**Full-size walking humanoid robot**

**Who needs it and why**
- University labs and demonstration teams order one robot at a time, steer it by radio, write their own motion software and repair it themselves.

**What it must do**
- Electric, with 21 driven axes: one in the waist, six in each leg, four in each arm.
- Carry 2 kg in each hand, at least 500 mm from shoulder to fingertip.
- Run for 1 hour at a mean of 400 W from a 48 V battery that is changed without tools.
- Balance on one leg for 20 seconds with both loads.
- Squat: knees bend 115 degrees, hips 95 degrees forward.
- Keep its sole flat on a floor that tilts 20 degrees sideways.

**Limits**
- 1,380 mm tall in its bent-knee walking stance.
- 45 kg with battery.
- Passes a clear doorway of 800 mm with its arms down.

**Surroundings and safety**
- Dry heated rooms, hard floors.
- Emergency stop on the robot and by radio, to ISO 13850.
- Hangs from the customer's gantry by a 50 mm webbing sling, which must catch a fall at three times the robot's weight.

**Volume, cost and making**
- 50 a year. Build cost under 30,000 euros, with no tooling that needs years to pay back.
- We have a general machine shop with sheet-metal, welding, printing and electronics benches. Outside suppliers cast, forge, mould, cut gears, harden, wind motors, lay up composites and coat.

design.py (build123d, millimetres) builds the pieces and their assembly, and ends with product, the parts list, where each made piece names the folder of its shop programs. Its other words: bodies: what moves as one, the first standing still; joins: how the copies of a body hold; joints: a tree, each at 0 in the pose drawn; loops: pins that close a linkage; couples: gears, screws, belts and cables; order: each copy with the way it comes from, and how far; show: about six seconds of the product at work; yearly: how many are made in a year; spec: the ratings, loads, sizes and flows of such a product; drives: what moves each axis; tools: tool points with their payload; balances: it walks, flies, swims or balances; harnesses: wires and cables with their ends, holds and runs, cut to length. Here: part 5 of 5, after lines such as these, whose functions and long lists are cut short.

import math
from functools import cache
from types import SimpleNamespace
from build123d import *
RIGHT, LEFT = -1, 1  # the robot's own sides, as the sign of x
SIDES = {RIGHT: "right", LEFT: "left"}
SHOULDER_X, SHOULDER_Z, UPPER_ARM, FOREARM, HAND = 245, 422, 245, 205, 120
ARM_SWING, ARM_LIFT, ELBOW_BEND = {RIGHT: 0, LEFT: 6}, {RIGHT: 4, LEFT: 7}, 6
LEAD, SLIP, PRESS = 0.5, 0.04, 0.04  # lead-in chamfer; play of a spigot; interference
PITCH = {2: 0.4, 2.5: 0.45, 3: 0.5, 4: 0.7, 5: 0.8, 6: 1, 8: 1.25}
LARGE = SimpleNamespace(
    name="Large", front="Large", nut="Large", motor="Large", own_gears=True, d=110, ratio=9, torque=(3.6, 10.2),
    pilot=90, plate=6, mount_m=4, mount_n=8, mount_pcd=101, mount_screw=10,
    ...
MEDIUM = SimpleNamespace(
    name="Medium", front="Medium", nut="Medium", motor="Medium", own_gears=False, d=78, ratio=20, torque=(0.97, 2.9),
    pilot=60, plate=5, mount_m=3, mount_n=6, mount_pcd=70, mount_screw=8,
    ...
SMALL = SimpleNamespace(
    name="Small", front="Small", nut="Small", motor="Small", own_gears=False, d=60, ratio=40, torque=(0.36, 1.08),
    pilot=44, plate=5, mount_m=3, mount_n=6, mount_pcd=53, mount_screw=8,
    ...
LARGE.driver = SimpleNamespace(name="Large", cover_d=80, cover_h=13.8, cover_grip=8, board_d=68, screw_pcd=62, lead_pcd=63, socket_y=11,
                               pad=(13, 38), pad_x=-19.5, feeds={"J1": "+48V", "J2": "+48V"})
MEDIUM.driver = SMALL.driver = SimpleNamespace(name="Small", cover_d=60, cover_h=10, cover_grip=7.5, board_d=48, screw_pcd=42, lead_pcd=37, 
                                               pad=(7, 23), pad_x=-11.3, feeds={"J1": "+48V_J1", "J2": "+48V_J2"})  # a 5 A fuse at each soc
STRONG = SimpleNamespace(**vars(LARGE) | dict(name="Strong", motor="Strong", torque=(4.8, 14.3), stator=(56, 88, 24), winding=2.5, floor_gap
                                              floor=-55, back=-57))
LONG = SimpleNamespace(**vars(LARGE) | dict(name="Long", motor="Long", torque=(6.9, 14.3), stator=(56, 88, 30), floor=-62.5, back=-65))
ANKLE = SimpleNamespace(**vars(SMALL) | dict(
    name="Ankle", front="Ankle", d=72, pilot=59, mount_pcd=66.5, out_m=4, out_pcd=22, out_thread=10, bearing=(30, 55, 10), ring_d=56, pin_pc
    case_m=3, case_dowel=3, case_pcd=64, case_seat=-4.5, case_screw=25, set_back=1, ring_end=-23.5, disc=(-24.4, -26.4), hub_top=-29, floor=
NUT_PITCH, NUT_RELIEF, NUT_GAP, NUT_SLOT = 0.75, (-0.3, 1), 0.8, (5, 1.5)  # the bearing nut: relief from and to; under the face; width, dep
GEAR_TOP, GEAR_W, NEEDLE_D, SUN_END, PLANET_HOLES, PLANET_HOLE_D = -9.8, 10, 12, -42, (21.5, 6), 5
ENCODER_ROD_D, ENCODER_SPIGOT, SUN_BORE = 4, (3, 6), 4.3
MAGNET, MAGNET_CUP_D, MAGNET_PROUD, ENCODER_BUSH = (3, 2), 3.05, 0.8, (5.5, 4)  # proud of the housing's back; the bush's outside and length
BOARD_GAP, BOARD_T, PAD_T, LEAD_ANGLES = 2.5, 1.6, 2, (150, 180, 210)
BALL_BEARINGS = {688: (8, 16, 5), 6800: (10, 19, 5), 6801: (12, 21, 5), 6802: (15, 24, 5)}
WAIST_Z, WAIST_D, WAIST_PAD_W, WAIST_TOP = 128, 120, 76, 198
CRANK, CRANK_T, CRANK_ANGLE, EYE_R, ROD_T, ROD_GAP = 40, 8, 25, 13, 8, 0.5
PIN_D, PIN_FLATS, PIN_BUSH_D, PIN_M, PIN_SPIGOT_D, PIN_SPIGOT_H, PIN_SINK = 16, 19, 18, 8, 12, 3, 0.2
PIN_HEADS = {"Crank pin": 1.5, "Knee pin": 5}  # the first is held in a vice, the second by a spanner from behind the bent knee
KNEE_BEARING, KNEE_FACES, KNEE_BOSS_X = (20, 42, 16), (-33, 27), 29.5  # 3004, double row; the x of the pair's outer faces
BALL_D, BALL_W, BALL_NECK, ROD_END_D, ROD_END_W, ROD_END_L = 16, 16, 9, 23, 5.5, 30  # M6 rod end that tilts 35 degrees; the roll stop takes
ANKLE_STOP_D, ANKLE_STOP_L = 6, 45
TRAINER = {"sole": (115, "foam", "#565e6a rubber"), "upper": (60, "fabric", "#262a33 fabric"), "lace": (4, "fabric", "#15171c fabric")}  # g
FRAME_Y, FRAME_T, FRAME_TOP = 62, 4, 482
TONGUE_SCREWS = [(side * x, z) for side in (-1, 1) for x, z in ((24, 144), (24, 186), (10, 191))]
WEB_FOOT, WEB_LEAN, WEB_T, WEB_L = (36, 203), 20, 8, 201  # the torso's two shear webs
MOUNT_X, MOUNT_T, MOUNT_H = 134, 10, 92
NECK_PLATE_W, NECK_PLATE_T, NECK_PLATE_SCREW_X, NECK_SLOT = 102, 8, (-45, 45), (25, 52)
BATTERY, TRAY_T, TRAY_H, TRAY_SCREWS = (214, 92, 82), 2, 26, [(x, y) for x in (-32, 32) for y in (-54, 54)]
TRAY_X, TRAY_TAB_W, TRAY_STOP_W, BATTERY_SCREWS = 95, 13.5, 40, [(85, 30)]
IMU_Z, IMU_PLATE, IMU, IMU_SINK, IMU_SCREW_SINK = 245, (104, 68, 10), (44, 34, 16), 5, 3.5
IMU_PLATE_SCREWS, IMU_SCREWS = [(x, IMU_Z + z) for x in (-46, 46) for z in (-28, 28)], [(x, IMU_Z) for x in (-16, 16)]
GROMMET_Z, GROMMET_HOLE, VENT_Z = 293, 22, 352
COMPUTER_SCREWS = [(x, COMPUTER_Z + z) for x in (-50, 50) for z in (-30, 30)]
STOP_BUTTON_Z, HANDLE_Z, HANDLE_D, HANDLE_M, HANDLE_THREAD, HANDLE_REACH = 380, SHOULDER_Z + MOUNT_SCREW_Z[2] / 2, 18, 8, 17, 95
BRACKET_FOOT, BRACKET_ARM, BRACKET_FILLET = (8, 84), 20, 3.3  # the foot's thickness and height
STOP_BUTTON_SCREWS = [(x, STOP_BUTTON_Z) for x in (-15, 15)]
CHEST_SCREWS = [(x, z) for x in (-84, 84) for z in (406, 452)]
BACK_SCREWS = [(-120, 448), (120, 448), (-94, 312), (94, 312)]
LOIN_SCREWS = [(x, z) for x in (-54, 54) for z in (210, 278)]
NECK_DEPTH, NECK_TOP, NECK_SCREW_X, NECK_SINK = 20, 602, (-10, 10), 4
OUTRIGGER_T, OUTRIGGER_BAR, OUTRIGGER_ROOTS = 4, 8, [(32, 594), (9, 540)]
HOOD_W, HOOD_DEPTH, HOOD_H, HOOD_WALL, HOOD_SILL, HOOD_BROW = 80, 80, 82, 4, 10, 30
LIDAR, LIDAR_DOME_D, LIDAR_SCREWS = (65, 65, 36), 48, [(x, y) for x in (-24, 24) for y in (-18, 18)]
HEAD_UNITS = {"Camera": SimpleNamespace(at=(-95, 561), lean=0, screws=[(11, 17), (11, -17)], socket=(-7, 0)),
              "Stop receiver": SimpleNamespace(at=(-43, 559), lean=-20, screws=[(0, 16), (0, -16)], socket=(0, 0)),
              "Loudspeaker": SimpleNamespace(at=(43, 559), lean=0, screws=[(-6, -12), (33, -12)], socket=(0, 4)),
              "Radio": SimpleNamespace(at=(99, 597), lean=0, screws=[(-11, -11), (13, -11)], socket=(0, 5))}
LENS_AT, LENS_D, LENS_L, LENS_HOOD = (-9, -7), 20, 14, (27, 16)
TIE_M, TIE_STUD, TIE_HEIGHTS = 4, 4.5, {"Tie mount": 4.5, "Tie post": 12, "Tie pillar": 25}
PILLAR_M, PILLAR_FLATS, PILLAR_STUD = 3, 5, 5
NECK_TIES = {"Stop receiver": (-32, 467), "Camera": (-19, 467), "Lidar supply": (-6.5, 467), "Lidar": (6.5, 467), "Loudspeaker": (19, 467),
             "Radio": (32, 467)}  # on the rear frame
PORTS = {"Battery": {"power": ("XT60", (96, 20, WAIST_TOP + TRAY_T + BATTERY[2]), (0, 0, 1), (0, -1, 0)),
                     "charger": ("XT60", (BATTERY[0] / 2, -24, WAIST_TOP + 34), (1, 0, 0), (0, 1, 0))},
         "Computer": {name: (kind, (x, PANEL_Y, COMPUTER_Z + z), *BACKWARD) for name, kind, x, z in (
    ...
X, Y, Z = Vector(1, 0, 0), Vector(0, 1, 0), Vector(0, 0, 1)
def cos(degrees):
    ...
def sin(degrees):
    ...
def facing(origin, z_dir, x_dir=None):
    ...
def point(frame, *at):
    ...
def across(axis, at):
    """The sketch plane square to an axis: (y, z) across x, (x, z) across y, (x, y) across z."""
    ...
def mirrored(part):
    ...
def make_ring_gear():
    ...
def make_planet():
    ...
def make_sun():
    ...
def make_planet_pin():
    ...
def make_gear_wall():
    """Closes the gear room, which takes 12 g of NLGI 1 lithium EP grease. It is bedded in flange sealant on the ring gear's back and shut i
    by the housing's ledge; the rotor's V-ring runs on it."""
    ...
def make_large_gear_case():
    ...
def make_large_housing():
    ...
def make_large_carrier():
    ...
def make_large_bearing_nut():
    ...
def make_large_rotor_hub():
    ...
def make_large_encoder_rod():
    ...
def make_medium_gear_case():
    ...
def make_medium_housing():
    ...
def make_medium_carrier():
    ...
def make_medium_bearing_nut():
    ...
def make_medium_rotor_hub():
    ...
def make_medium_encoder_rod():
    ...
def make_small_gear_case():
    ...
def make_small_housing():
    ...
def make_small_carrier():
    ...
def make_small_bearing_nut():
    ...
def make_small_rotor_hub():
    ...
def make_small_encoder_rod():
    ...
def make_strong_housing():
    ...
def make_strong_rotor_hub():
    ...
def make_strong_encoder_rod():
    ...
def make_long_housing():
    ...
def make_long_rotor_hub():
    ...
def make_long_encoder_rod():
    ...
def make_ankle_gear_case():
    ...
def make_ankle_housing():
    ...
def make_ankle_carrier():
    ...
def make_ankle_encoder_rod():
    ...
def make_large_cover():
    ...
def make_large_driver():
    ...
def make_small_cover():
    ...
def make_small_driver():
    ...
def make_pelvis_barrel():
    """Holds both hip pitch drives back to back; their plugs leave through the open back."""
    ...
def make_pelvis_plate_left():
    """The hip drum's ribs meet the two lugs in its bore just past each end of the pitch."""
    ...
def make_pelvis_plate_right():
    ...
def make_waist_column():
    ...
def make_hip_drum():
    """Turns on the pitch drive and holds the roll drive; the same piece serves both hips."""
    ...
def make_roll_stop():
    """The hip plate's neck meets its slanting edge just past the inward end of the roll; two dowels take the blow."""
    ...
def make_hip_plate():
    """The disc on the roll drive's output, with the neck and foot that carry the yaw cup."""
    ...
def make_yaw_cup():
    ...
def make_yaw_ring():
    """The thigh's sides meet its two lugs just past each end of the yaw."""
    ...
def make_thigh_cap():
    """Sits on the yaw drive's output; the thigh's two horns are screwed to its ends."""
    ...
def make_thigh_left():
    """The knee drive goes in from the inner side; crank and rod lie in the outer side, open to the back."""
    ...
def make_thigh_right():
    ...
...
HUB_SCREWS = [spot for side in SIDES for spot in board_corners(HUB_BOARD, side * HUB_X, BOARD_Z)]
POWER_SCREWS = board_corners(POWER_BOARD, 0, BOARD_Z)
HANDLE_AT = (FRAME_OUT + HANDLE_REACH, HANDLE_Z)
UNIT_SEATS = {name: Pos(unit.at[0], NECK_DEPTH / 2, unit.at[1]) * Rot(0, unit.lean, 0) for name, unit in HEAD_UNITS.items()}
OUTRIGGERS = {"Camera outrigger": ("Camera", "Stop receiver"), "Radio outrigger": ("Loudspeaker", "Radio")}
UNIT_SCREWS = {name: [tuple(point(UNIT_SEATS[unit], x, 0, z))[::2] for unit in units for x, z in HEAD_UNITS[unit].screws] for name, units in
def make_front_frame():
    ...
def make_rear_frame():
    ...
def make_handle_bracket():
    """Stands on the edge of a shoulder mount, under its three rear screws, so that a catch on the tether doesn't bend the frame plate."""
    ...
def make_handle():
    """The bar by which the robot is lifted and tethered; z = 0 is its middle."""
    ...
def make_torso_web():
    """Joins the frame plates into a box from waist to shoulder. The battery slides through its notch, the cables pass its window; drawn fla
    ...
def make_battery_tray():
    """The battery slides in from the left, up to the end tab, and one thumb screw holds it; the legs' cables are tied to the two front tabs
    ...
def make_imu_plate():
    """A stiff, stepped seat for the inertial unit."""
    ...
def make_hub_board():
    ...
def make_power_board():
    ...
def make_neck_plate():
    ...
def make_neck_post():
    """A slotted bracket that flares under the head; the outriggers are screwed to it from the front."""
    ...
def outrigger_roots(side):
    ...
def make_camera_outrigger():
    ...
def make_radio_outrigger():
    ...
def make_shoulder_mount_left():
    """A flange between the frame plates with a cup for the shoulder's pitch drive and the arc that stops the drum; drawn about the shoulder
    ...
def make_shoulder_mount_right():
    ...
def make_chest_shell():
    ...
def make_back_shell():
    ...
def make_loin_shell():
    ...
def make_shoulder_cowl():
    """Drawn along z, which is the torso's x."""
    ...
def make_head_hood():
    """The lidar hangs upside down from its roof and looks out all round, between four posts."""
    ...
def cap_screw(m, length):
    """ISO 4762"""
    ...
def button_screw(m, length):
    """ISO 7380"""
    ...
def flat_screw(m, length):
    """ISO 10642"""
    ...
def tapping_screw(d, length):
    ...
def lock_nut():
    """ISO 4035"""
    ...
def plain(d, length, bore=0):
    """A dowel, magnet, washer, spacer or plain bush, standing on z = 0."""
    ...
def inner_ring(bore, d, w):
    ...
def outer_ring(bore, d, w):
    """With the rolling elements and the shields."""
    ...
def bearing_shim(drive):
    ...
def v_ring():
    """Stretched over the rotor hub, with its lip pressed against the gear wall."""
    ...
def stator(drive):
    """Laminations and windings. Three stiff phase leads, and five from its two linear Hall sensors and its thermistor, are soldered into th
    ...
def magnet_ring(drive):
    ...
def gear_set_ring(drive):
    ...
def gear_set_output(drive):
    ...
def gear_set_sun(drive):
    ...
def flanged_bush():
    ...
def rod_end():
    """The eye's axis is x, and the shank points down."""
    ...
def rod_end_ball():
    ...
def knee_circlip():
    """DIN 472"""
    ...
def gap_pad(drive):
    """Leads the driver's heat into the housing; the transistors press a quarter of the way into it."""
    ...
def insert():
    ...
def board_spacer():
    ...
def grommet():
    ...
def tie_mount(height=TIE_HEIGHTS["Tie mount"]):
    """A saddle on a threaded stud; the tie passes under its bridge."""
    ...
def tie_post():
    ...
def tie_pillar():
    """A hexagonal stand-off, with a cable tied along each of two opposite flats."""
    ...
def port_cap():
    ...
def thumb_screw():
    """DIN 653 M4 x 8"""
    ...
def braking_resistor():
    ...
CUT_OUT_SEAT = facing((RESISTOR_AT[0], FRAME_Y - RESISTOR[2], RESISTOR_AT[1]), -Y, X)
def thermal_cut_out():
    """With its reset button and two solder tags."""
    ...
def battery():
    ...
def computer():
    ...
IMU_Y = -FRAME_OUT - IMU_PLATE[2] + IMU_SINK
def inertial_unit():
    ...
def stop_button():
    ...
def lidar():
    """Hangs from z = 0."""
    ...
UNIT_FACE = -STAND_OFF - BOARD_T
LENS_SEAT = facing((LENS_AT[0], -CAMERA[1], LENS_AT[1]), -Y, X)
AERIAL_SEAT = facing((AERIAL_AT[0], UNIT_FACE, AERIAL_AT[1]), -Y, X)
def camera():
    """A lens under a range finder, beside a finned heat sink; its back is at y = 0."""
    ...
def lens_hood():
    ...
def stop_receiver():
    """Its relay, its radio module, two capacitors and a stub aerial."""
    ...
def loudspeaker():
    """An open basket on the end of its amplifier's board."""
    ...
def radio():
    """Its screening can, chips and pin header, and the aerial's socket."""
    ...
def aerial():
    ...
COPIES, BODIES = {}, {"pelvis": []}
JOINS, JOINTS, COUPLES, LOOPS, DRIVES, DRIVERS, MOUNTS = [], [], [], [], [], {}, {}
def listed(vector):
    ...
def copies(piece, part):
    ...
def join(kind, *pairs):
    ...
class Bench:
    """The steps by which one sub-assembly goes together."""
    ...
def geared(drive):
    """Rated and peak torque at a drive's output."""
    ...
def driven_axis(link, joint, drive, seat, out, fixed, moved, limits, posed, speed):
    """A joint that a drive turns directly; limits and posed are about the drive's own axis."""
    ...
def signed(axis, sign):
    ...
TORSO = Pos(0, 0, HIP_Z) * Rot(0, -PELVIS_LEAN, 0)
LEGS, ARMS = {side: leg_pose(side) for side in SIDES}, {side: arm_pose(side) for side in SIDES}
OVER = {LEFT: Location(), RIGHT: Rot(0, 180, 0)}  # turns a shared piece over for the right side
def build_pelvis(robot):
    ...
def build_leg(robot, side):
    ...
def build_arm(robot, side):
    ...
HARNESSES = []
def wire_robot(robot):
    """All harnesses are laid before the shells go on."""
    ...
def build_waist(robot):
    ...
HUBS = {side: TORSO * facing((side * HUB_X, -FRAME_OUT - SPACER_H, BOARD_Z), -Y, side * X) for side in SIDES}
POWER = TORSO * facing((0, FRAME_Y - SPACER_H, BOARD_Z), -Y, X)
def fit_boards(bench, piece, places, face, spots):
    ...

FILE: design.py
def build_torso(robot):
    front, rear, seat = Bench("front frame"), Bench("rear frame"), Bench("inertial unit")
    on_y = lambda y: TORSO * Location(across("y", y))
    front.fit("Front frame", on_y(-FRAME_Y), "torso")
    front.fit("Grommet", on_y(-FRAME_Y) * Pos(0, GROMMET_Z), "torso")
    fit_boards(front, "Hub board", list(HUBS.values()), -FRAME_OUT, HUB_SCREWS)
    front.fit("Computer", TORSO, "torso", Y)
    front.screw_along(4, 10, TORSO, "y", -FRAME_OUT, -1, COMPUTER_SCREWS, "torso")
    seat.fit("IMU plate", TORSO, "torso")
    seat.fit("Inertial unit", TORSO, "torso", -Y)
    seat.screw_along(3, 10, TORSO, "y", -FRAME_OUT, 1, IMU_SCREWS, "torso")
    front.take(seat, TORSO, -Y)
    front.screw_along(3, 10, TORSO, "y", -FRAME_OUT - IMU_PLATE[2] + IMU_SCREW_SINK, -1, IMU_PLATE_SCREWS, "torso")

    rear.fit("Rear frame", on_y(FRAME_OUT), "torso")
    fit_boards(rear, "Power board", [POWER], FRAME_Y, POWER_SCREWS)
    for unit, (x, z) in NECK_TIES.items():
        rear.tie_mount(("neck", unit), "Tie post", TORSO * facing((x, FRAME_Y, z), -Y, Z), "torso")
    resistor = rear.fit("Braking resistor", TORSO, "torso", -Y)
    rear.screw_along(3, 8, TORSO, "y", FRAME_Y - 2, -1, RESISTOR_SCREWS, "torso", "Button screw")
    join("glue", (rear.fit("Thermal cut-out", TORSO * CUT_OUT_SEAT, "torso"), resistor))  # heat-conducting epoxy
    rear.fit("Stop button", TORSO, "torso", Y)
    rear.screw_along(4, 10, TORSO, "y", FRAME_Y, -1, STOP_BUTTON_SCREWS, "torso")
    for bench, sign in ((front, -1), (rear, 1)):
        robot.take(bench, TORSO, sign * Y)
        robot.screw_along(5, 12, TORSO, "y", sign * FRAME_OUT, sign, TONGUE_SCREWS, "torso", "Button screw")
        if bench is front:
            webs = [TORSO * facing((side * WEB_FOOT[0], 0, WEB_FOOT[1]), (cos(WEB_LEAN), 0, -side * sin(WEB_LEAN)), Y) for side in SIDES]
            robot.fit_all("Torso web", webs, "torso", X, 130)
        robot.screw_along(4, 12, TORSO, "y", sign * FRAME_OUT, sign, WEB_SCREWS, "torso")

    for side, hand in SIDES.items():
        bench, socket = Bench(f"{hand} shoulder"), ARMS[side].socket * OVER[side]
        bench.fit(f"Shoulder mount {hand}", ARMS[side].socket, "torso")
        driven_axis(bench, f"{hand} shoulder pitch", MEDIUM, socket * SHOULDER_SEAT * Rot(0, 0, -60 * side), ARMS[side].drum * OVER[side] * SHOULDER_SEAT,
                    "torso", f"{hand} shoulder drum", signed("shoulder pitch", side), -side * ARM_SWING[side], 570)
        bench.tie_mounts(ARMS[side].socket, side, "torso", "armpit")
        bench.fit("Shoulder cowl", TORSO * facing((0, 0, SHOULDER_Z), side * X, (0, *COWL_SCREWS[0])), "torso")
        bench.screw_along(2.9, 16, ARMS[side].socket, "x", side * (MOUNT_X - SHOULDER_X), -side, COWL_SCREWS, "torso", "Tapping screw")
        robot.take(bench, socket, X)
    robot.take(build_head(), TORSO)
    for sign in (-1, 1):
        robot.screw_along(4, 12, TORSO, "y", sign * FRAME_OUT, sign, NECK_PLATE_SCREWS, "torso")
    robot.screw_along(4, 12, TORSO, "y", -FRAME_OUT, -1, MOUNT_SCREWS, "torso")
    robot.fit_all("Handle bracket", [TORSO * Pos(side * (MOUNT_X + MOUNT_T / 2), 0, 0) for side in SIDES], "torso", Y)
    robot.screw_along(4, 20, TORSO, "y", FRAME_OUT + BRACKET_FOOT[0], 1, MOUNT_SCREWS, "torso", travel=120)
    robot.fit("Battery", TORSO, "torso", X, 240)
    robot.fit("Thumb screw", TORSO * facing((*BATTERY_SCREWS[0], WAIST_TOP), -Z), "torso", Z, 15)
    join("press", (robot.fit("Port cap", TORSO * facing(*PORTS["Battery"]["charger"][1:]), "torso", Z, 15), "Battery-1"))


def build_head():
    head = Bench("head")
    head.fit("Neck plate", TORSO, "torso")
    head.fit("Neck post", TORSO, "torso")
    head.screw_along(4, 16, TORSO, "z", FRAME_TOP - NECK_PLATE_T, -1, NECK_SCREWS, "torso")
    hood = TORSO * Pos(0, 0, NECK_TOP)
    head.fit("Head hood", hood, "torso")
    head.screw_along(4, 12, hood, "z", HOOD_WALL + 2, 1, NECK_SCREWS, "torso")
    head.fit("Lidar", hood * Pos(0, 0, HOOD_H - HOOD_WALL), "torso", Y, 90)
    head.screw_along(3, 8, hood, "z", HOOD_H - 1.5, 1, LIDAR_SCREWS, "torso", "Button screw")
    back = NECK_DEPTH / 2 + OUTRIGGER_T
    fittings = {"Camera": ("Lens hood", LENS_SEAT), "Radio": ("Aerial", AERIAL_SEAT)}
    for side, (name, units) in zip(SIDES, OUTRIGGERS.items()):
        bench = Bench(name.lower())
        bench.fit(name, TORSO * Location(across("y", back)), "torso")
        for unit in units:
            fitted = bench.fit(unit, TORSO * UNIT_SEATS[unit], "torso", -Y)
            if unit in fittings:
                piece, seat = fittings[unit]
                join("press", (bench.fit(piece, TORSO * UNIT_SEATS[unit] * seat, "torso"), fitted))
        bench.screw_along(3, 10, TORSO, "y", back, 1, UNIT_SCREWS[name], "torso", "Button screw")
        head.take(bench, TORSO, Y)
        head.screw_along(4, 20, TORSO, "y", NECK_SINK - NECK_DEPTH / 2, -1, outrigger_roots(side), "torso")
    return head


def fit_shells(robot):
    chest = Bench("chest")
    shell = chest.fit("Chest shell", TORSO, "torso")
    inserts = chest.fit_all("Insert M4x6", [TORSO * facing((x, -FRAME_OUT, z), Y) for x, z in CHEST_SCREWS], "torso")
    join("glue", *[(name, shell) for name in inserts])
    robot.take(chest, TORSO, -Y, 130)
    robot.screw_along(4, 10, TORSO, "y", -FRAME_Y, 1, CHEST_SCREWS, "torso", travel=150)
    for piece, spots in (("Loin shell", LOIN_SCREWS), ("Back shell", BACK_SCREWS)):
        robot.fit(piece, TORSO, "torso", Y, 150)
        robot.screw_along(4, 8, TORSO, "y", FRAME_OUT + 4, 1, spots, "torso", travel=60)


def fit_handle(robot):
    robot.fit("Handle", TORSO * facing((0, *HANDLE_AT), X, Y), "torso", X)
    for side in SIDES:
        robot.screw_along(HANDLE_M, 25, TORSO, "x", side * (MOUNT_X + MOUNT_T), side, [HANDLE_AT], "torso")


def build_robot():
    robot = Bench("robot")
    build_pelvis(robot)
    for side in SIDES:
        build_leg(robot, side)
    build_waist(robot)
    build_torso(robot)
    for side in SIDES:
        build_arm(robot, side)
    wire_robot(robot)
    fit_shells(robot)
    fit_handle(robot)
    return robot


ROBOT = build_robot()

AL6061, AL7075, AL5052 = "aluminium 6061-T6", "aluminium 7075-T6", "aluminium 5052-H32"
GEAR_STEEL, ALLOY_STEEL, STAINLESS = "case-hardening steel 16MnCr5", "alloy steel 42CrMo4", "stainless steel 303"
SILVER, BLACK, SHELL_PAINT = "aluminium", "black anodised aluminium", "#dfe1ea paint"
SIZES = (LARGE, STRONG, LONG, MEDIUM, SMALL, ANKLE)
MOTOR_GRAMS = {"Large": (470, 160), "Strong": (605, 203), "Long": (740, 245), "Medium": (150, 65), "Small": (72, 32)}  # stator, rotor
BEARING_GRAMS, GEAR_SET_GRAMS = {"Large": 100, "Medium": 32, "Small": 22, "Ankle": 120}, {"Medium": 275, "Small": 160, "Ankle": 200}


def made(names, material, finish, **more):
    return {name: {"folder": name.lower().replace(" ", "_"), "material": material, "finish": finish, **more} for name in names}


def bought(name, grams, material="steel", finish="steel", **more):
    return {"bought": name, "grams": grams, "material": material, "finish": finish, **more}


def tapped(m, start, end):
    return {"male": False, "d": m, "pitch": PITCH[m], "from": list(start), "to": list(end)}


def drive_pieces(drive):
    size, front, (bore, d, w), (stator_grams, rotor_grams) = drive.name, drive.front, drive.bearing, MOTOR_GRAMS[drive.motor]
    motor = (f"frameless outer-rotor BLDC motor {drive.stator[1]} x {drive.stator[2]}, 48 V, {drive.torque[0]} N m rated, "
             f"{drive.torque[1]} N m peak, with two linear Hall sensors and a 10k winding thermistor")
    roller = f"crossed roller bearing {bore} x {d} x {w}, sealed and greased, " + ("C0 8.4 kN" if drive is ANKLE else "full complement")
    gears = (f"two-stage planetary reducer set {drive.ring_d}, {drive.ratio}:1, {geared(drive)[1]:.0f} N m peak, flanged ring, {drive.planets} output planets, "
             "loose hollow sun, shielded and greased for life")
    thread = {"d": bore, "pitch": NUT_PITCH, "from": [0, 0, NUT_RELIEF[1]], "to": [0, 0, drive.face - NUT_GAP]}
    pieces = {
        **made([f"{front} gear case", f"{size} housing", f"{drive.driver.name} cover"], AL6061, SILVER),
        **made([f"{drive.motor} rotor hub"], AL7075, SILVER),
        **made([f"{front} carrier"], AL7075, SILVER, threads=[{**thread, "male": True}]),
        **made([f"{drive.nut} bearing nut"], AL7075, SILVER, threads=[{**thread, "male": False}]),
        **made([f"{size} encoder rod"], STAINLESS, "stainless steel"),
        **made([f"{drive.driver.name} driver"], "FR4", "green plastic"),
        f"{drive.motor} stator": bought(motor, stator_grams, finish="copper"),
        f"{drive.motor} rotor": bought(motor, rotor_grams, finish="blackened steel"),
        f"{front} output bearing outer": bought(roller, round(0.6 * BEARING_GRAMS[front])),
        f"{front} output bearing inner": bought(roller, round(0.4 * BEARING_GRAMS[front])),
        f"{front} bearing shim": bought(f"precision shim ring {d - 4} x {drive.ring_d - 0.2}, picked from 0.15 to 0.35 thick in steps of 0.01", round(d / 90, 1)),
        f"{drive.driver.name} gap pad": bought("self-adhesive thermal gap pad {} x {} x {}".format(*drive.driver.pad, PAD_T),
                                               round(math.prod(drive.driver.pad) / 180), "silicone rubber", "grey rubber")}
    if not drive.own_gears:
        pieces |= {f"{size} gear set {part}": bought(gears, round(share * GEAR_SET_GRAMS[size])) for part, share in (("ring", 0.88), ("output", 0.08), ("sun", 0.04))}
    return pieces


STANDARDS = {"Screw": "ISO4762", "Button screw": "ISO7380", "Flat screw": "ISO10642", "Tapping screw": "TAPPING", "Lock nut": "ISO4035",
             "Dowel": "ISO2338", "Insert": "INSERT"}
ROD_END = "high-misalignment rod end M6 female, 16 mm ball, 35 degrees each way"
PIECES = {
    **{name: piece for drive in SIZES for name, piece in drive_pieces(drive).items()},
    **made(["Sun", "Planet", "Planet pin"], GEAR_STEEL, "steel"),
    **made(["Ring gear", "Knee rod", *PIN_HEADS, "Knee shaft", "Ankle cross", "Ankle pitch pin", "Ankle roll pin", "Foot shaft"], ALLOY_STEEL, "steel"),
    **made(["Upper ankle rod", "Lower ankle rod", "Ankle crank"], ALLOY_STEEL, "blackened steel"),
    **made(["Gear wall"], "stainless steel 304", "stainless steel"),
    **made(["Pelvis barrel", "Pelvis plate left", "Pelvis plate right", "Waist column", "Hip drum", "Hip plate", "Roll stop", "Yaw cup", "Yaw ring",
            "Thigh cap", "Thigh left", "Thigh right", "Knee crank", "Knee cap", "Knee sleeve", "Knee spacer", "Knee collar", "Shin",
            "Foot", "Forearm", "Elbow strap", "Elbow cover"], AL7075, SILVER),
    **made(["Thigh cover left", "Thigh cover right", "Shoulder mount left", "Shoulder mount right", "Shoulder drum", "Shoulder plate", "Arm cup",
            "Upper arm", "Front frame", "Rear frame", "Torso web", "Neck plate", "Neck post", "Radio outrigger", "IMU plate"], AL6061, SILVER),
    **made(["Waist housing", "Handle", "Handle bracket"], AL7075, BLACK),
    **made(["Battery tray"], AL5052, BLACK),
    **made(["Camera outrigger"], AL6061, BLACK),
    **made(["Chest shell", "Back shell", "Loin shell"], "resin", SHELL_PAINT),
    **made(["Shoulder cowl"], "PA12", SHELL_PAINT),
    **made(["Elbow knuckle", "Elbow liner"], "PA12", "#c9cbd0 paint"),
    **made(["Head hood"], "PA12", "white paint"),
    **made(["Hand left", "Hand right"], "PA12", "#4b4350 plastic"),
    **{f"Trainer {part} {hand}": bought(f"laced trainer, EU size 33, {hand} shoe", *details) for part, details in TRAINER.items() for hand in SIDES.values()},
    **made(["Hub board", "Power board"], "FR4", "green plastic"),
    **{name: {"bought": f"{STANDARDS[kind]} {size}"} for name in COPIES for kind, _, size in [name.rpartition(" ")] if kind in STANDARDS},
    **{f"Dowel {d}x8": bought(f"hardened dowel pin ISO 8734 {d} x 8", round(d * d / 20, 1)) for d in (2.5, 3, 4)},
    **{f"Bearing {number} {half}": {"bought": f"BEARING {number}"} for number in BALL_BEARINGS for half in ("outer", "inner")},
    **{f"Knee bearing {half}": bought("double-row angular contact ball bearing 3004-2Z, 20 x 42 x 16", grams) for half, grams in (("outer", 55), ("inner", 30))},
    "Needle bearing": bought("drawn cup needle bearing HK0810, 8 x 12 x 10", 3),
    "Encoder magnet": {"bought": "MAGNET {}x{}".format(*MAGNET)},  # magnetised across its diameter
    "Encoder bush": bought("dry-running plastic sleeve bush 4 x 5.5 x 4", 0.1, "acetal (POM)", "grey plastic"),
    "V-ring": bought("V-ring seal V-14A, NBR", 0.6, "rubber", "black rubber"),
    "Rod bush": bought("wrapped bronze and PTFE bush 16 x 18 x 8", 3, "bronze", "bronze"),
    "Ankle bush": bought("flanged bronze and PTFE bush 10 x 12 x 9", 3, "bronze", "bronze"),
    "Knee circlip": bought("circlip for bores DIN 472 42 x 1.75", 5, "spring steel", "blackened steel", flexible=True),
    "Rod end": bought(ROD_END, 18, threads=[tapped(6, (0, 0, -ROD_END_L), (0, 0, -18))]),
    "Rod end ball": bought(ROD_END, 14),
    "Battery": bought("lithium-ion battery pack 13S2P of high-rate 21700 cells, 48 V 10 Ah, 40 A, 90 A peak, with protection circuit (BMS), "
                      "thermistor, on/off key, recessed pull and female XT60 sockets", 2400, "ABS", "#d9d7ee plastic",
                      threads=[tapped(4, (x, y, WAIST_TOP + TRAY_T), (x, y, WAIST_TOP + TRAY_T + 8)) for x, y in BATTERY_SCREWS]),
    "Thumb screw": bought("knurled thumb screw DIN 653 M4 x 8", 6, threads=[{**tapped(4, (0, 0, 0), (0, 0, -8)), "male": True}]),
    "Port cap": bought("silicone dust cap for an XT60 socket", 1, "silicone rubber", "black rubber"),
    "Braking resistor": bought("aluminium-housed wirewound resistor 3.3 ohm 50 W", 35, "aluminium", "#c9a227 paint"),
    "Thermal cut-out": bought("bimetal thermal switch, normally closed, opens at 120 C, reset by hand, 60 V 1 A", 5, "bakelite", "black plastic"),
    "Computer": bought("fanless motion computer 12 V 25 W", 480, "aluminium", BLACK,
                       threads=[tapped(4, (x, -FRAME_Y, z), (x, 8 - FRAME_Y, z)) for x, z in COMPUTER_SCREWS]),
    "Inertial unit": bought("inertial measurement unit 5 V 0.5 W, USB", 40, "aluminium", "#d9d7ee paint",
                            threads=[tapped(3, (x, IMU_Y, z), (x, IMU_Y - 7, z)) for x, z in IMU_SCREWS]),
    "Stop button": bought("enclosed emergency stop switch, latching, normally closed, 60 V 1 A", 45, "ABS", "#c0281e plastic",
                          threads=[tapped(4, (x, FRAME_OUT, z), (x, FRAME_OUT + 8, z)) for x, z in STOP_BUTTON_SCREWS]),
    "Lidar": bought("dome lidar sensor 360 degrees, 12 V 6.5 W, with a supply socket and Ethernet", 265, "aluminium", "#1d2c40 plastic",
                    threads=[tapped(3, (x, y, 0), (x, y, -7)) for x, y in LIDAR_SCREWS]),
    **{unit: bought(*details, threads=[tapped(3, (x, 0, z), (x, UNIT_FACE, z)) for x, z in HEAD_UNITS[unit].screws]) for unit, *details in (
        ("Camera", "depth camera module 5 V 2 W, USB", 60, "aluminium", BLACK),
        ("Stop receiver", "open-board radio stop receiver 12 V 1 W with relay contact", 25, "FR4", "#1c2622 plastic"),
        ("Loudspeaker", "open-frame loudspeaker module with amplifier 5 V 3 W, USB", 50, "steel", "black plastic"),
        ("Radio", "open-board remote control radio receiver 5 V 1 W, USB, with a push-on aerial socket", 15, "FR4", "#dde4e8 plastic"))},
    "Lens hood": bought(f"push-on lens hood for a {LENS_D} mm barrel", 8, "aluminium", SILVER),
    "Aerial": bought("right-angle push-on rod aerial 2.4 GHz", 8, "ABS", "black plastic"),
    "Board spacer": bought("nylon spacer 3.2 x 6 x 6", 0.2, "PA6", "white plastic"),
    "Grommet": bought(f"rubber grommet for a {GROMMET_HOLE} mm hole in {FRAME_T} mm plate", 2, "rubber", "black rubber"),
    "Tie pillar": bought(f"hexagonal stand-off M{PILLAR_M} x {TIE_HEIGHTS['Tie pillar']}", 4,
                         threads=[{**tapped(PILLAR_M, (0, 0, 0), (0, 0, -PILLAR_STUD)), "male": True}]),
    **{name: bought(f"nylon cable tie saddle, {TIE_HEIGHTS[name]} high, on an M{TIE_M} stud", 1, "PA6", "black plastic",
                    threads=[{**tapped(TIE_M, (0, 0, 0), (0, 0, -TIE_STUD)), "male": True}]) for name in ("Tie mount", "Tie post")},
}

if __name__ == "__main__":
    assembly = Compound(children=[
        *copies("Pelvis barrel", make_pelvis_barrel()),  # Pelvis barrel
        *copies("Pelvis plate right", make_pelvis_plate_right()),  # Pelvis plate right
        *copies("Large gear case", make_large_gear_case()),  # Large gear case
        *copies("Large carrier", make_large_carrier()),  # Large carrier
        *copies("Large bearing nut", make_large_bearing_nut()),  # Large bearing nut
        *copies("Ring gear", make_ring_gear()),  # Ring gear
        *copies("Planet", make_planet()),  # Planet
        *copies("Planet pin", make_planet_pin()),  # Planet pin
        *copies("Sun", make_sun()),  # Sun
        *copies("Gear wall", make_gear_wall()),  # Gear wall
        *copies("Large rotor hub", make_large_rotor_hub()),  # Large rotor hub
        *copies("Large housing", make_large_housing()),  # Large housing
        *copies("Large encoder rod", make_large_encoder_rod()),  # Large encoder rod
        *copies("Large driver", make_large_driver()),  # Large driver
        *copies("Large cover", make_large_cover()),  # Large cover
        *copies("Pelvis plate left", make_pelvis_plate_left()),  # Pelvis plate left
        *copies("Hip drum", make_hip_drum()),  # Hip drum
        *copies("Strong rotor hub", make_strong_rotor_hub()),  # Strong rotor hub
        *copies("Strong housing", make_strong_housing()),  # Strong housing
        *copies("Strong encoder rod", make_strong_encoder_rod()),  # Strong encoder rod
        *copies("Long rotor hub", make_long_rotor_hub()),  # Long rotor hub
        *copies("Long housing", make_long_housing()),  # Long housing
        *copies("Long encoder rod", make_long_encoder_rod()),  # Long encoder rod
        *copies("Roll stop", make_roll_stop()),  # Roll stop
        *copies("Hip plate", make_hip_plate()),  # Hip plate
        *copies("Yaw cup", make_yaw_cup()),  # Yaw cup
        *copies("Yaw ring", make_yaw_ring()),  # Yaw ring
        *copies("Thigh cap", make_thigh_cap()),  # Thigh cap
        *copies("Thigh right", make_thigh_right()),  # Thigh right
        *copies("Knee sleeve", make_knee_sleeve()),  # Knee sleeve
        *copies("Knee rod", make_knee_rod()),  # Knee rod
        *copies("Crank pin", make_crank_pin()),  # Crank pin
        *copies("Knee pin", make_knee_pin()),  # Knee pin
        *copies("Knee crank", make_knee_crank()),  # Knee crank
        *copies("Knee spacer", make_knee_spacer()),  # Knee spacer
        *copies("Knee collar", make_knee_collar()),  # Knee collar
        *copies("Shin", make_shin()),  # Shin
        *copies("Foot", make_foot()),  # Foot
        *copies("Ankle cross", make_ankle_cross()),  # Ankle cross
        *copies("Ankle roll pin", make_ankle_roll_pin()),  # Ankle roll pin
        *copies("Ankle pitch pin", make_ankle_pitch_pin()),  # Ankle pitch pin
        *copies("Foot shaft", make_foot_shaft()),  # Foot shaft
        *copies("Ankle gear case", make_ankle_gear_case()),  # Ankle gear case
        *copies("Ankle carrier", make_ankle_carrier()),  # Ankle carrier
        *copies("Ankle housing", make_ankle_housing()),  # Ankle housing
        *copies("Ankle encoder rod", make_ankle_encoder_rod()),  # Ankle encoder rod
        *copies("Small gear case", make_small_gear_case()),  # Small gear case
        *copies("Small carrier", make_small_carrier()),  # Small carrier
        *copies("Small bearing nut", make_small_bearing_nut()),  # Small bearing nut
        *copies("Small rotor hub", make_small_rotor_hub()),  # Small rotor hub
        *copies("Small housing", make_small_housing()),  # Small housing
        *copies("Small encoder rod", make_small_encoder_rod()),  # Small encoder rod
        *copies("Small driver", make_small_driver()),  # Small driver
        *copies("Small cover", make_small_cover()),  # Small cover
        *copies("Ankle crank", make_ankle_crank()),  # Ankle crank
        *copies("Upper ankle rod", make_upper_ankle_rod()),  # Upper ankle rod
        *copies("Lower ankle rod", make_lower_ankle_rod()),  # Lower ankle rod
        *copies("Knee shaft", make_knee_shaft()),  # Knee shaft
        *copies("Knee cap", make_knee_cap()),  # Knee cap
        *copies("Thigh cover right", make_thigh_cover_right()),  # Thigh cover right
        *copies("Thigh left", make_thigh_left()),  # Thigh left
        *copies("Thigh cover left", make_thigh_cover_left()),  # Thigh cover left
        *copies("Waist housing", make_waist_housing()),  # Waist housing
        *copies("Waist column", make_waist_column()),  # Waist column
        *copies("Battery tray", make_battery_tray()),  # Battery tray
        *copies("Front frame", make_front_frame()),  # Front frame
        *copies("Hub board", make_hub_board()),  # Hub board
        *copies("IMU plate", make_imu_plate()),  # IMU plate
        *copies("Rear frame", make_rear_frame()),  # Rear frame
        *copies("Torso web", make_torso_web()),  # Torso web
        *copies("Power board", make_power_board()),  # Power board
        *copies("Shoulder mount right", make_shoulder_mount_right()),  # Shoulder mount right
        *copies("Shoulder mount left", make_shoulder_mount_left()),  # Shoulder mount left
        *copies("Medium gear case", make_medium_gear_case()),  # Medium gear case
        *copies("Medium carrier", make_medium_carrier()),  # Medium carrier
        *copies("Medium bearing nut", make_medium_bearing_nut()),  # Medium bearing nut
        *copies("Medium rotor hub", make_medium_rotor_hub()),  # Medium rotor hub
        *copies("Medium housing", make_medium_housing()),  # Medium housing
        *copies("Medium encoder rod", make_medium_encoder_rod()),  # Medium encoder rod
        *copies("Shoulder cowl", make_shoulder_cowl()),  # Shoulder cowl
        *copies("Neck plate", make_neck_plate()),  # Neck plate
        *copies("Neck post", make_neck_post()),  # Neck post
        *copies("Head hood", make_head_hood()),  # Head hood
        *copies("Camera outrigger", make_camera_outrigger()),  # Camera outrigger
        *copies("Radio outrigger", make_radio_outrigger()),  # Radio outrigger
        *copies("Shoulder drum", make_shoulder_drum()),  # Shoulder drum
        *copies("Arm cup", make_arm_cup()),  # Arm cup
        *copies("Upper arm", make_upper_arm()),  # Upper arm
        *copies("Elbow cover", make_elbow_cover()),  # Elbow cover
        *copies("Forearm", make_forearm()),  # Forearm
        *copies("Elbow knuckle", make_elbow_knuckle()),  # Elbow knuckle
        *copies("Elbow liner", make_elbow_liner()),  # Elbow liner
        *copies("Elbow strap", make_elbow_strap()),  # Elbow strap
        *copies("Hand right", make_hand_right()),  # Hand right
        *copies("Shoulder plate", make_shoulder_plate()),  # Shoulder plate
        *copies("Hand left", make_hand_left()),  # Hand left
        *copies("Chest shell", make_chest_shell()),  # Chest shell
        *copies("Loin shell", make_loin_shell()),  # Loin shell
        *copies("Back shell", make_back_shell()),  # Back shell
        *copies("Handle bracket", make_handle_bracket()),  # Handle bracket
        *copies("Handle", make_handle()),  # Handle
        *copies("Dowel 5x12", plain(5, 12)),  # Dowel 5x12
        *copies("Large output bearing outer", outer_ring(*LARGE.bearing)),  # Large output bearing outer
        *copies("Large output bearing inner", inner_ring(*LARGE.bearing)),  # Large output bearing inner
        *copies("Needle bearing", plain(NEEDLE_D, GEAR_W, LARGE.pin_d + 0.06)),  # Needle bearing
        *copies("Large rotor", magnet_ring(LARGE)),  # Large rotor
        *copies("Bearing 6801 outer", outer_ring(*BALL_BEARINGS[6801])),  # Bearing 6801 outer
        *copies("Bearing 6801 inner", inner_ring(*BALL_BEARINGS[6801])),  # Bearing 6801 inner
        *copies("Bearing 6802 outer", outer_ring(*BALL_BEARINGS[6802])),  # Bearing 6802 outer

        *copies("Bearing 6802 inner", inner_ring(*BALL_BEARINGS[6802])),  # Bearing 6802 inner
        *copies("Large stator", stator(LARGE)),  # Large stator
        *copies("Strong rotor", magnet_ring(STRONG)),  # Strong rotor
        *copies("Strong stator", stator(STRONG)),  # Strong stator
        *copies("Long rotor", magnet_ring(LONG)),  # Long rotor
        *copies("Long stator", stator(LONG)),  # Long stator
        *copies("V-ring", v_ring()),  # V-ring
        *copies("Large bearing shim", bearing_shim(LARGE)),  # Large bearing shim
        *copies("Medium bearing shim", bearing_shim(MEDIUM)),  # Medium bearing shim
        *copies("Small bearing shim", bearing_shim(SMALL)),  # Small bearing shim
        *copies("Ankle bearing shim", bearing_shim(ANKLE)),  # Ankle bearing shim
        *copies("Encoder bush", plain(ENCODER_BUSH[0] + PRESS, ENCODER_BUSH[1], ENCODER_ROD_D + SLIP)),  # Encoder bush
        *copies("Encoder magnet", plain(*MAGNET)),  # Encoder magnet
        *copies("Large gap pad", gap_pad(LARGE)),  # Large gap pad
        *copies("Dowel 4x8", plain(4, 8)),  # Dowel 4x8
        *copies("Tie post", tie_post()),  # Tie post
        *copies("Tie mount", tie_mount()),  # Tie mount
        *copies("Knee bearing outer", outer_ring(*KNEE_BEARING)),  # Knee bearing outer
        *copies("Knee bearing inner", inner_ring(*KNEE_BEARING)),  # Knee bearing inner
        *copies("Rod bush", plain(PIN_BUSH_D, ROD_T, PIN_D)),  # Rod bush
        *copies("Knee circlip", knee_circlip()),  # Knee circlip
        *copies("Ankle bush", flanged_bush()),  # Ankle bush
        *copies("Dowel 6x45", plain(ANKLE_STOP_D, ANKLE_STOP_L)),  # Dowel 6x45
        *copies("Ankle output bearing outer", outer_ring(*ANKLE.bearing)),  # Ankle output bearing outer
        *copies("Ankle output bearing inner", inner_ring(*ANKLE.bearing)),  # Ankle output bearing inner
        *copies("Ankle gear set ring", gear_set_ring(ANKLE)),  # Ankle gear set ring
        *copies("Ankle gear set output", gear_set_output(ANKLE)),  # Ankle gear set output
        *copies("Ankle gear set sun", gear_set_sun(ANKLE)),  # Ankle gear set sun
        *copies("Small output bearing outer", outer_ring(*SMALL.bearing)),  # Small output bearing outer
        *copies("Small output bearing inner", inner_ring(*SMALL.bearing)),  # Small output bearing inner
        *copies("Small gear set ring", gear_set_ring(SMALL)),  # Small gear set ring
        *copies("Small gear set output", gear_set_output(SMALL)),  # Small gear set output
        *copies("Small gear set sun", gear_set_sun(SMALL)),  # Small gear set sun
        *copies("Small rotor", magnet_ring(SMALL)),  # Small rotor
        *copies("Bearing 688 outer", outer_ring(*BALL_BEARINGS[688])),  # Bearing 688 outer
        *copies("Bearing 688 inner", inner_ring(*BALL_BEARINGS[688])),  # Bearing 688 inner
        *copies("Bearing 6800 outer", outer_ring(*BALL_BEARINGS[6800])),  # Bearing 6800 outer
        *copies("Bearing 6800 inner", inner_ring(*BALL_BEARINGS[6800])),  # Bearing 6800 inner
        *copies("Small stator", stator(SMALL)),  # Small stator
        *copies("Small gap pad", gap_pad(SMALL)),  # Small gap pad
        *copies("Dowel 2.5x8", plain(2.5, 8)),  # Dowel 2.5x8
        *copies("Lock nut M6", lock_nut()),  # Lock nut M6
        *copies("Rod end", rod_end()),  # Rod end
        *copies("Rod end ball", rod_end_ball()),  # Rod end ball
        *copies("Trainer sole left", trainer_sole()),  # Trainer sole left
        *copies("Trainer upper left", trainer_upper()),  # Trainer upper left
        *copies("Trainer lace left", trainer_lace()),  # Trainer lace left
        *copies("Trainer sole right", mirrored(trainer_sole())),  # Trainer sole right
        *copies("Trainer upper right", mirrored(trainer_upper())),  # Trainer upper right
        *copies("Trainer lace right", mirrored(trainer_lace())),  # Trainer lace right
        *copies("Grommet", grommet()),  # Grommet
        *copies("Board spacer", board_spacer()),  # Board spacer
        *copies("Computer", computer()),  # Computer
        *copies("Inertial unit", inertial_unit()),  # Inertial unit
        *copies("Stop button", stop_button()),  # Stop button
        *copies("Medium output bearing outer", outer_ring(*MEDIUM.bearing)),  # Medium output bearing outer
        *copies("Medium output bearing inner", inner_ring(*MEDIUM.bearing)),  # Medium output bearing inner
        *copies("Medium gear set ring", gear_set_ring(MEDIUM)),  # Medium gear set ring
        *copies("Medium gear set output", gear_set_output(MEDIUM)),  # Medium gear set output
        *copies("Medium gear set sun", gear_set_sun(MEDIUM)),  # Medium gear set sun
        *copies("Medium rotor", magnet_ring(MEDIUM)),  # Medium rotor
        *copies("Medium stator", stator(MEDIUM)),  # Medium stator
        *copies("Dowel 3x8", plain(3, 8)),  # Dowel 3x8
        *copies("Lidar", lidar()),  # Lidar
        *copies("Camera", camera()),  # Camera
        *copies("Stop receiver", stop_receiver()),  # Stop receiver
        *copies("Loudspeaker", loudspeaker()),  # Loudspeaker
        *copies("Radio", radio()),  # Radio
        *copies("Lens hood", lens_hood()),  # Lens hood
        *copies("Aerial", aerial()),  # Aerial
        *copies("Battery", battery()),  # Battery
        *copies("Thumb screw", thumb_screw()),  # Thumb screw
        *copies("Port cap", port_cap()),  # Port cap
        *copies("Braking resistor", braking_resistor()),  # Braking resistor
        *copies("Thermal cut-out", thermal_cut_out()),  # Thermal cut-out
        *copies("Tie pillar", tie_pillar()),  # Tie pillar
        *copies("Insert M4x6", insert()),  # Insert M4x6
        *copies("Button screw M3x10", button_screw(3, 10)),  # Button screw M3x10
        *copies("Button screw M3x12", button_screw(3, 12)),  # Button screw M3x12
        *copies("Button screw M3x8", button_screw(3, 8)),  # Button screw M3x8
        *copies("Button screw M4x8", button_screw(4, 8)),  # Button screw M4x8
        *copies("Button screw M5x12", button_screw(5, 12)),  # Button screw M5x12
        *copies("Button screw M5x18", button_screw(5, 18)),  # Button screw M5x18
        *copies("Button screw M6x16", button_screw(6, 16)),  # Button screw M6x16
        *copies("Button screw M6x22", button_screw(6, 22)),  # Button screw M6x22
        *copies("Button screw M6x25", button_screw(6, 25)),  # Button screw M6x25
        *copies("Flat screw M4x12", flat_screw(4, 12)),  # Flat screw M4x12
        *copies("Flat screw M8x16", flat_screw(8, 16)),  # Flat screw M8x16
        *copies("Screw M2.5x25", cap_screw(2.5, 25)),  # Screw M2.5x25
        *copies("Screw M2x10", cap_screw(2, 10)),  # Screw M2x10
        *copies("Screw M2x20", cap_screw(2, 20)),  # Screw M2x20
        *copies("Screw M2x6", cap_screw(2, 6)),  # Screw M2x6
        *copies("Screw M3x10", cap_screw(3, 10)),  # Screw M3x10
        *copies("Screw M3x14", cap_screw(3, 14)),  # Screw M3x14
        *copies("Screw M3x25", cap_screw(3, 25)),  # Screw M3x25
        *copies("Screw M3x8", cap_screw(3, 8)),  # Screw M3x8
        *copies("Screw M4x10", cap_screw(4, 10)),  # Screw M4x10
        *copies("Screw M4x12", cap_screw(4, 12)),  # Screw M4x12
        *copies("Screw M4x16", cap_screw(4, 16)),  # Screw M4x16
        *copies("Screw M4x20", cap_screw(4, 20)),  # Screw M4x20
        *copies("Screw M4x8", cap_screw(4, 8)),  # Screw M4x8
        *copies("Screw M5x12", cap_screw(5, 12)),  # Screw M5x12
        *copies("Screw M5x14", cap_screw(5, 14)),  # Screw M5x14
        *copies("Screw M5x16", cap_screw(5, 16)),  # Screw M5x16
        *copies("Screw M5x18", cap_screw(5, 18)),  # Screw M5x18
        *copies("Screw M8x25", cap_screw(8, 25)),  # Screw M8x25
        *copies("Tapping screw M2.9x16", tapping_screw(2.9, 16)),  # Tapping screw M2.9x16
        *copies("Tapping screw M2.9x9.5", tapping_screw(2.9, 9.5)),  # Tapping screw M2.9x9.5
    ])


def stride(side, reach):
    """One leg steps ahead and the other trails, each with the opposite arm; reach is the hips' swing."""
    move = {"waist": side * reach / 3}
    for limb, hand in SIDES.items():
        ahead = reach * side * limb
        move |= {f"{hand} hip pitch": -limb * ahead, f"{hand} knee": max(1.6 * ahead, 6), f"{hand} ankle pitch": -abs(ahead) / 2,
                 f"{hand} shoulder pitch": limb * ahead, f"{hand} elbow": ahead - 35}
    return move


STAND = dict.fromkeys(stride(LEFT, 0), 0)
SIDE_STEP = {"left hip pitch": -30, "left knee": 55, "left hip roll": 14, "left hip yaw": -18, "left ankle roll": 10, "left shoulder roll": 30, "waist": -25}
WAVE = {"right shoulder pitch": 125, "right shoulder roll": -25, "right elbow": -70, "right arm yaw": 35}
SHOW = [*[{"move": stride(side, 20), "seconds": 0.8} for side in (LEFT, RIGHT, LEFT)],
        {"move": STAND | SIDE_STEP, "seconds": 1},
        {"move": dict.fromkeys(SIDE_STEP, 0) | WAVE, "seconds": 1.2},
        {"move": {"right arm yaw": -35}, "seconds": 0.5},
        {"move": dict.fromkeys(WAVE, 0), "seconds": 1}]

product = {
    "name": "Electric humanoid robot",
    "yearly": 50,
    "pieces": PIECES,
    "bodies": BODIES,
    "joins": JOINS,
    "joints": JOINTS,
    "couples": COUPLES,
    "loops": LOOPS,
    "drives": DRIVES,
    "tools": [{"on": f"Hand {hand}-1", "at": listed(point(ARMS[side].fore, 0, 0, -FOREARM - HAND / 2)), "payload_kg": 2} for side, hand in SIDES.items()],
    "balances": True,
    # Rails. PACK: battery, 48 V, switched by its own key and fused at 30 A on the power board (AWG12). +48V: switched there by two
    # transistors in series, each with a soft start and a turn-off in microseconds, to both hubs (AWG12); the stop button and the stop
    # receiver's contact lie in series in their enable line. From 57 V a chopper dumps braking energy into the 3.3 ohm resistor (1 kW, AWG16).
    # That branch has a slow 5 A fuse, which a shorted chopper blows in about a second; a bimetal switch on the resistor lies in the stop loop too.
    # +12V: 5 A converter that stays on after a stop, for the computer (AWG20), the lidar (1.5 A fuse, AWG24) and the stop receiver with its
    # loop (0.5 A fuse, AWG24). The computer feeds camera, loudspeaker, radio and inertial unit by USB.
    # Drives. Each has its driver on its back, with the motor's leads soldered in: Hall sensors in the stator commutate it, a chip on the
    # board reads the output's angle, and thermistors in winding and bridge limit the time over rated torque. None has a brake.
    # Duty. In walking with both payloads a hip roll gives 76 N m in stance, 54 RMS, against its 58 rated. Standing on one leg, hip roll
    # and knee give up to 76 N m and an ankle motor up to 30: for half a minute at a time, from warm.
    # Each hub has slow fuses for its chains of 48 V and CAN: hip pitch - hip roll (15 A, AWG16); hip yaw - knee - both ankles (15 A,
    # AWG16 to the knee, then AWG18, with 5 A at each Micro-Fit socket); shoulder pitch - roll - arm yaw - elbow (5 A, AWG18); on the left
    # also the waist (10 A, AWG16). Speeds are those without load; the controller keeps each chain's mean current under its fuse.
    # The 120 ohm jumper is closed on the last driver of each chain, and on the right hub; the left hub lies in the middle of its first bus.
    "harnesses": HARNESSES,
    "order": ROBOT.steps,
    "show": SHOW,
    "spec": {"size": [None, None, 1380], "grams": 45000, "volts": 48, "watts": 400, "run_hours": 1},
}
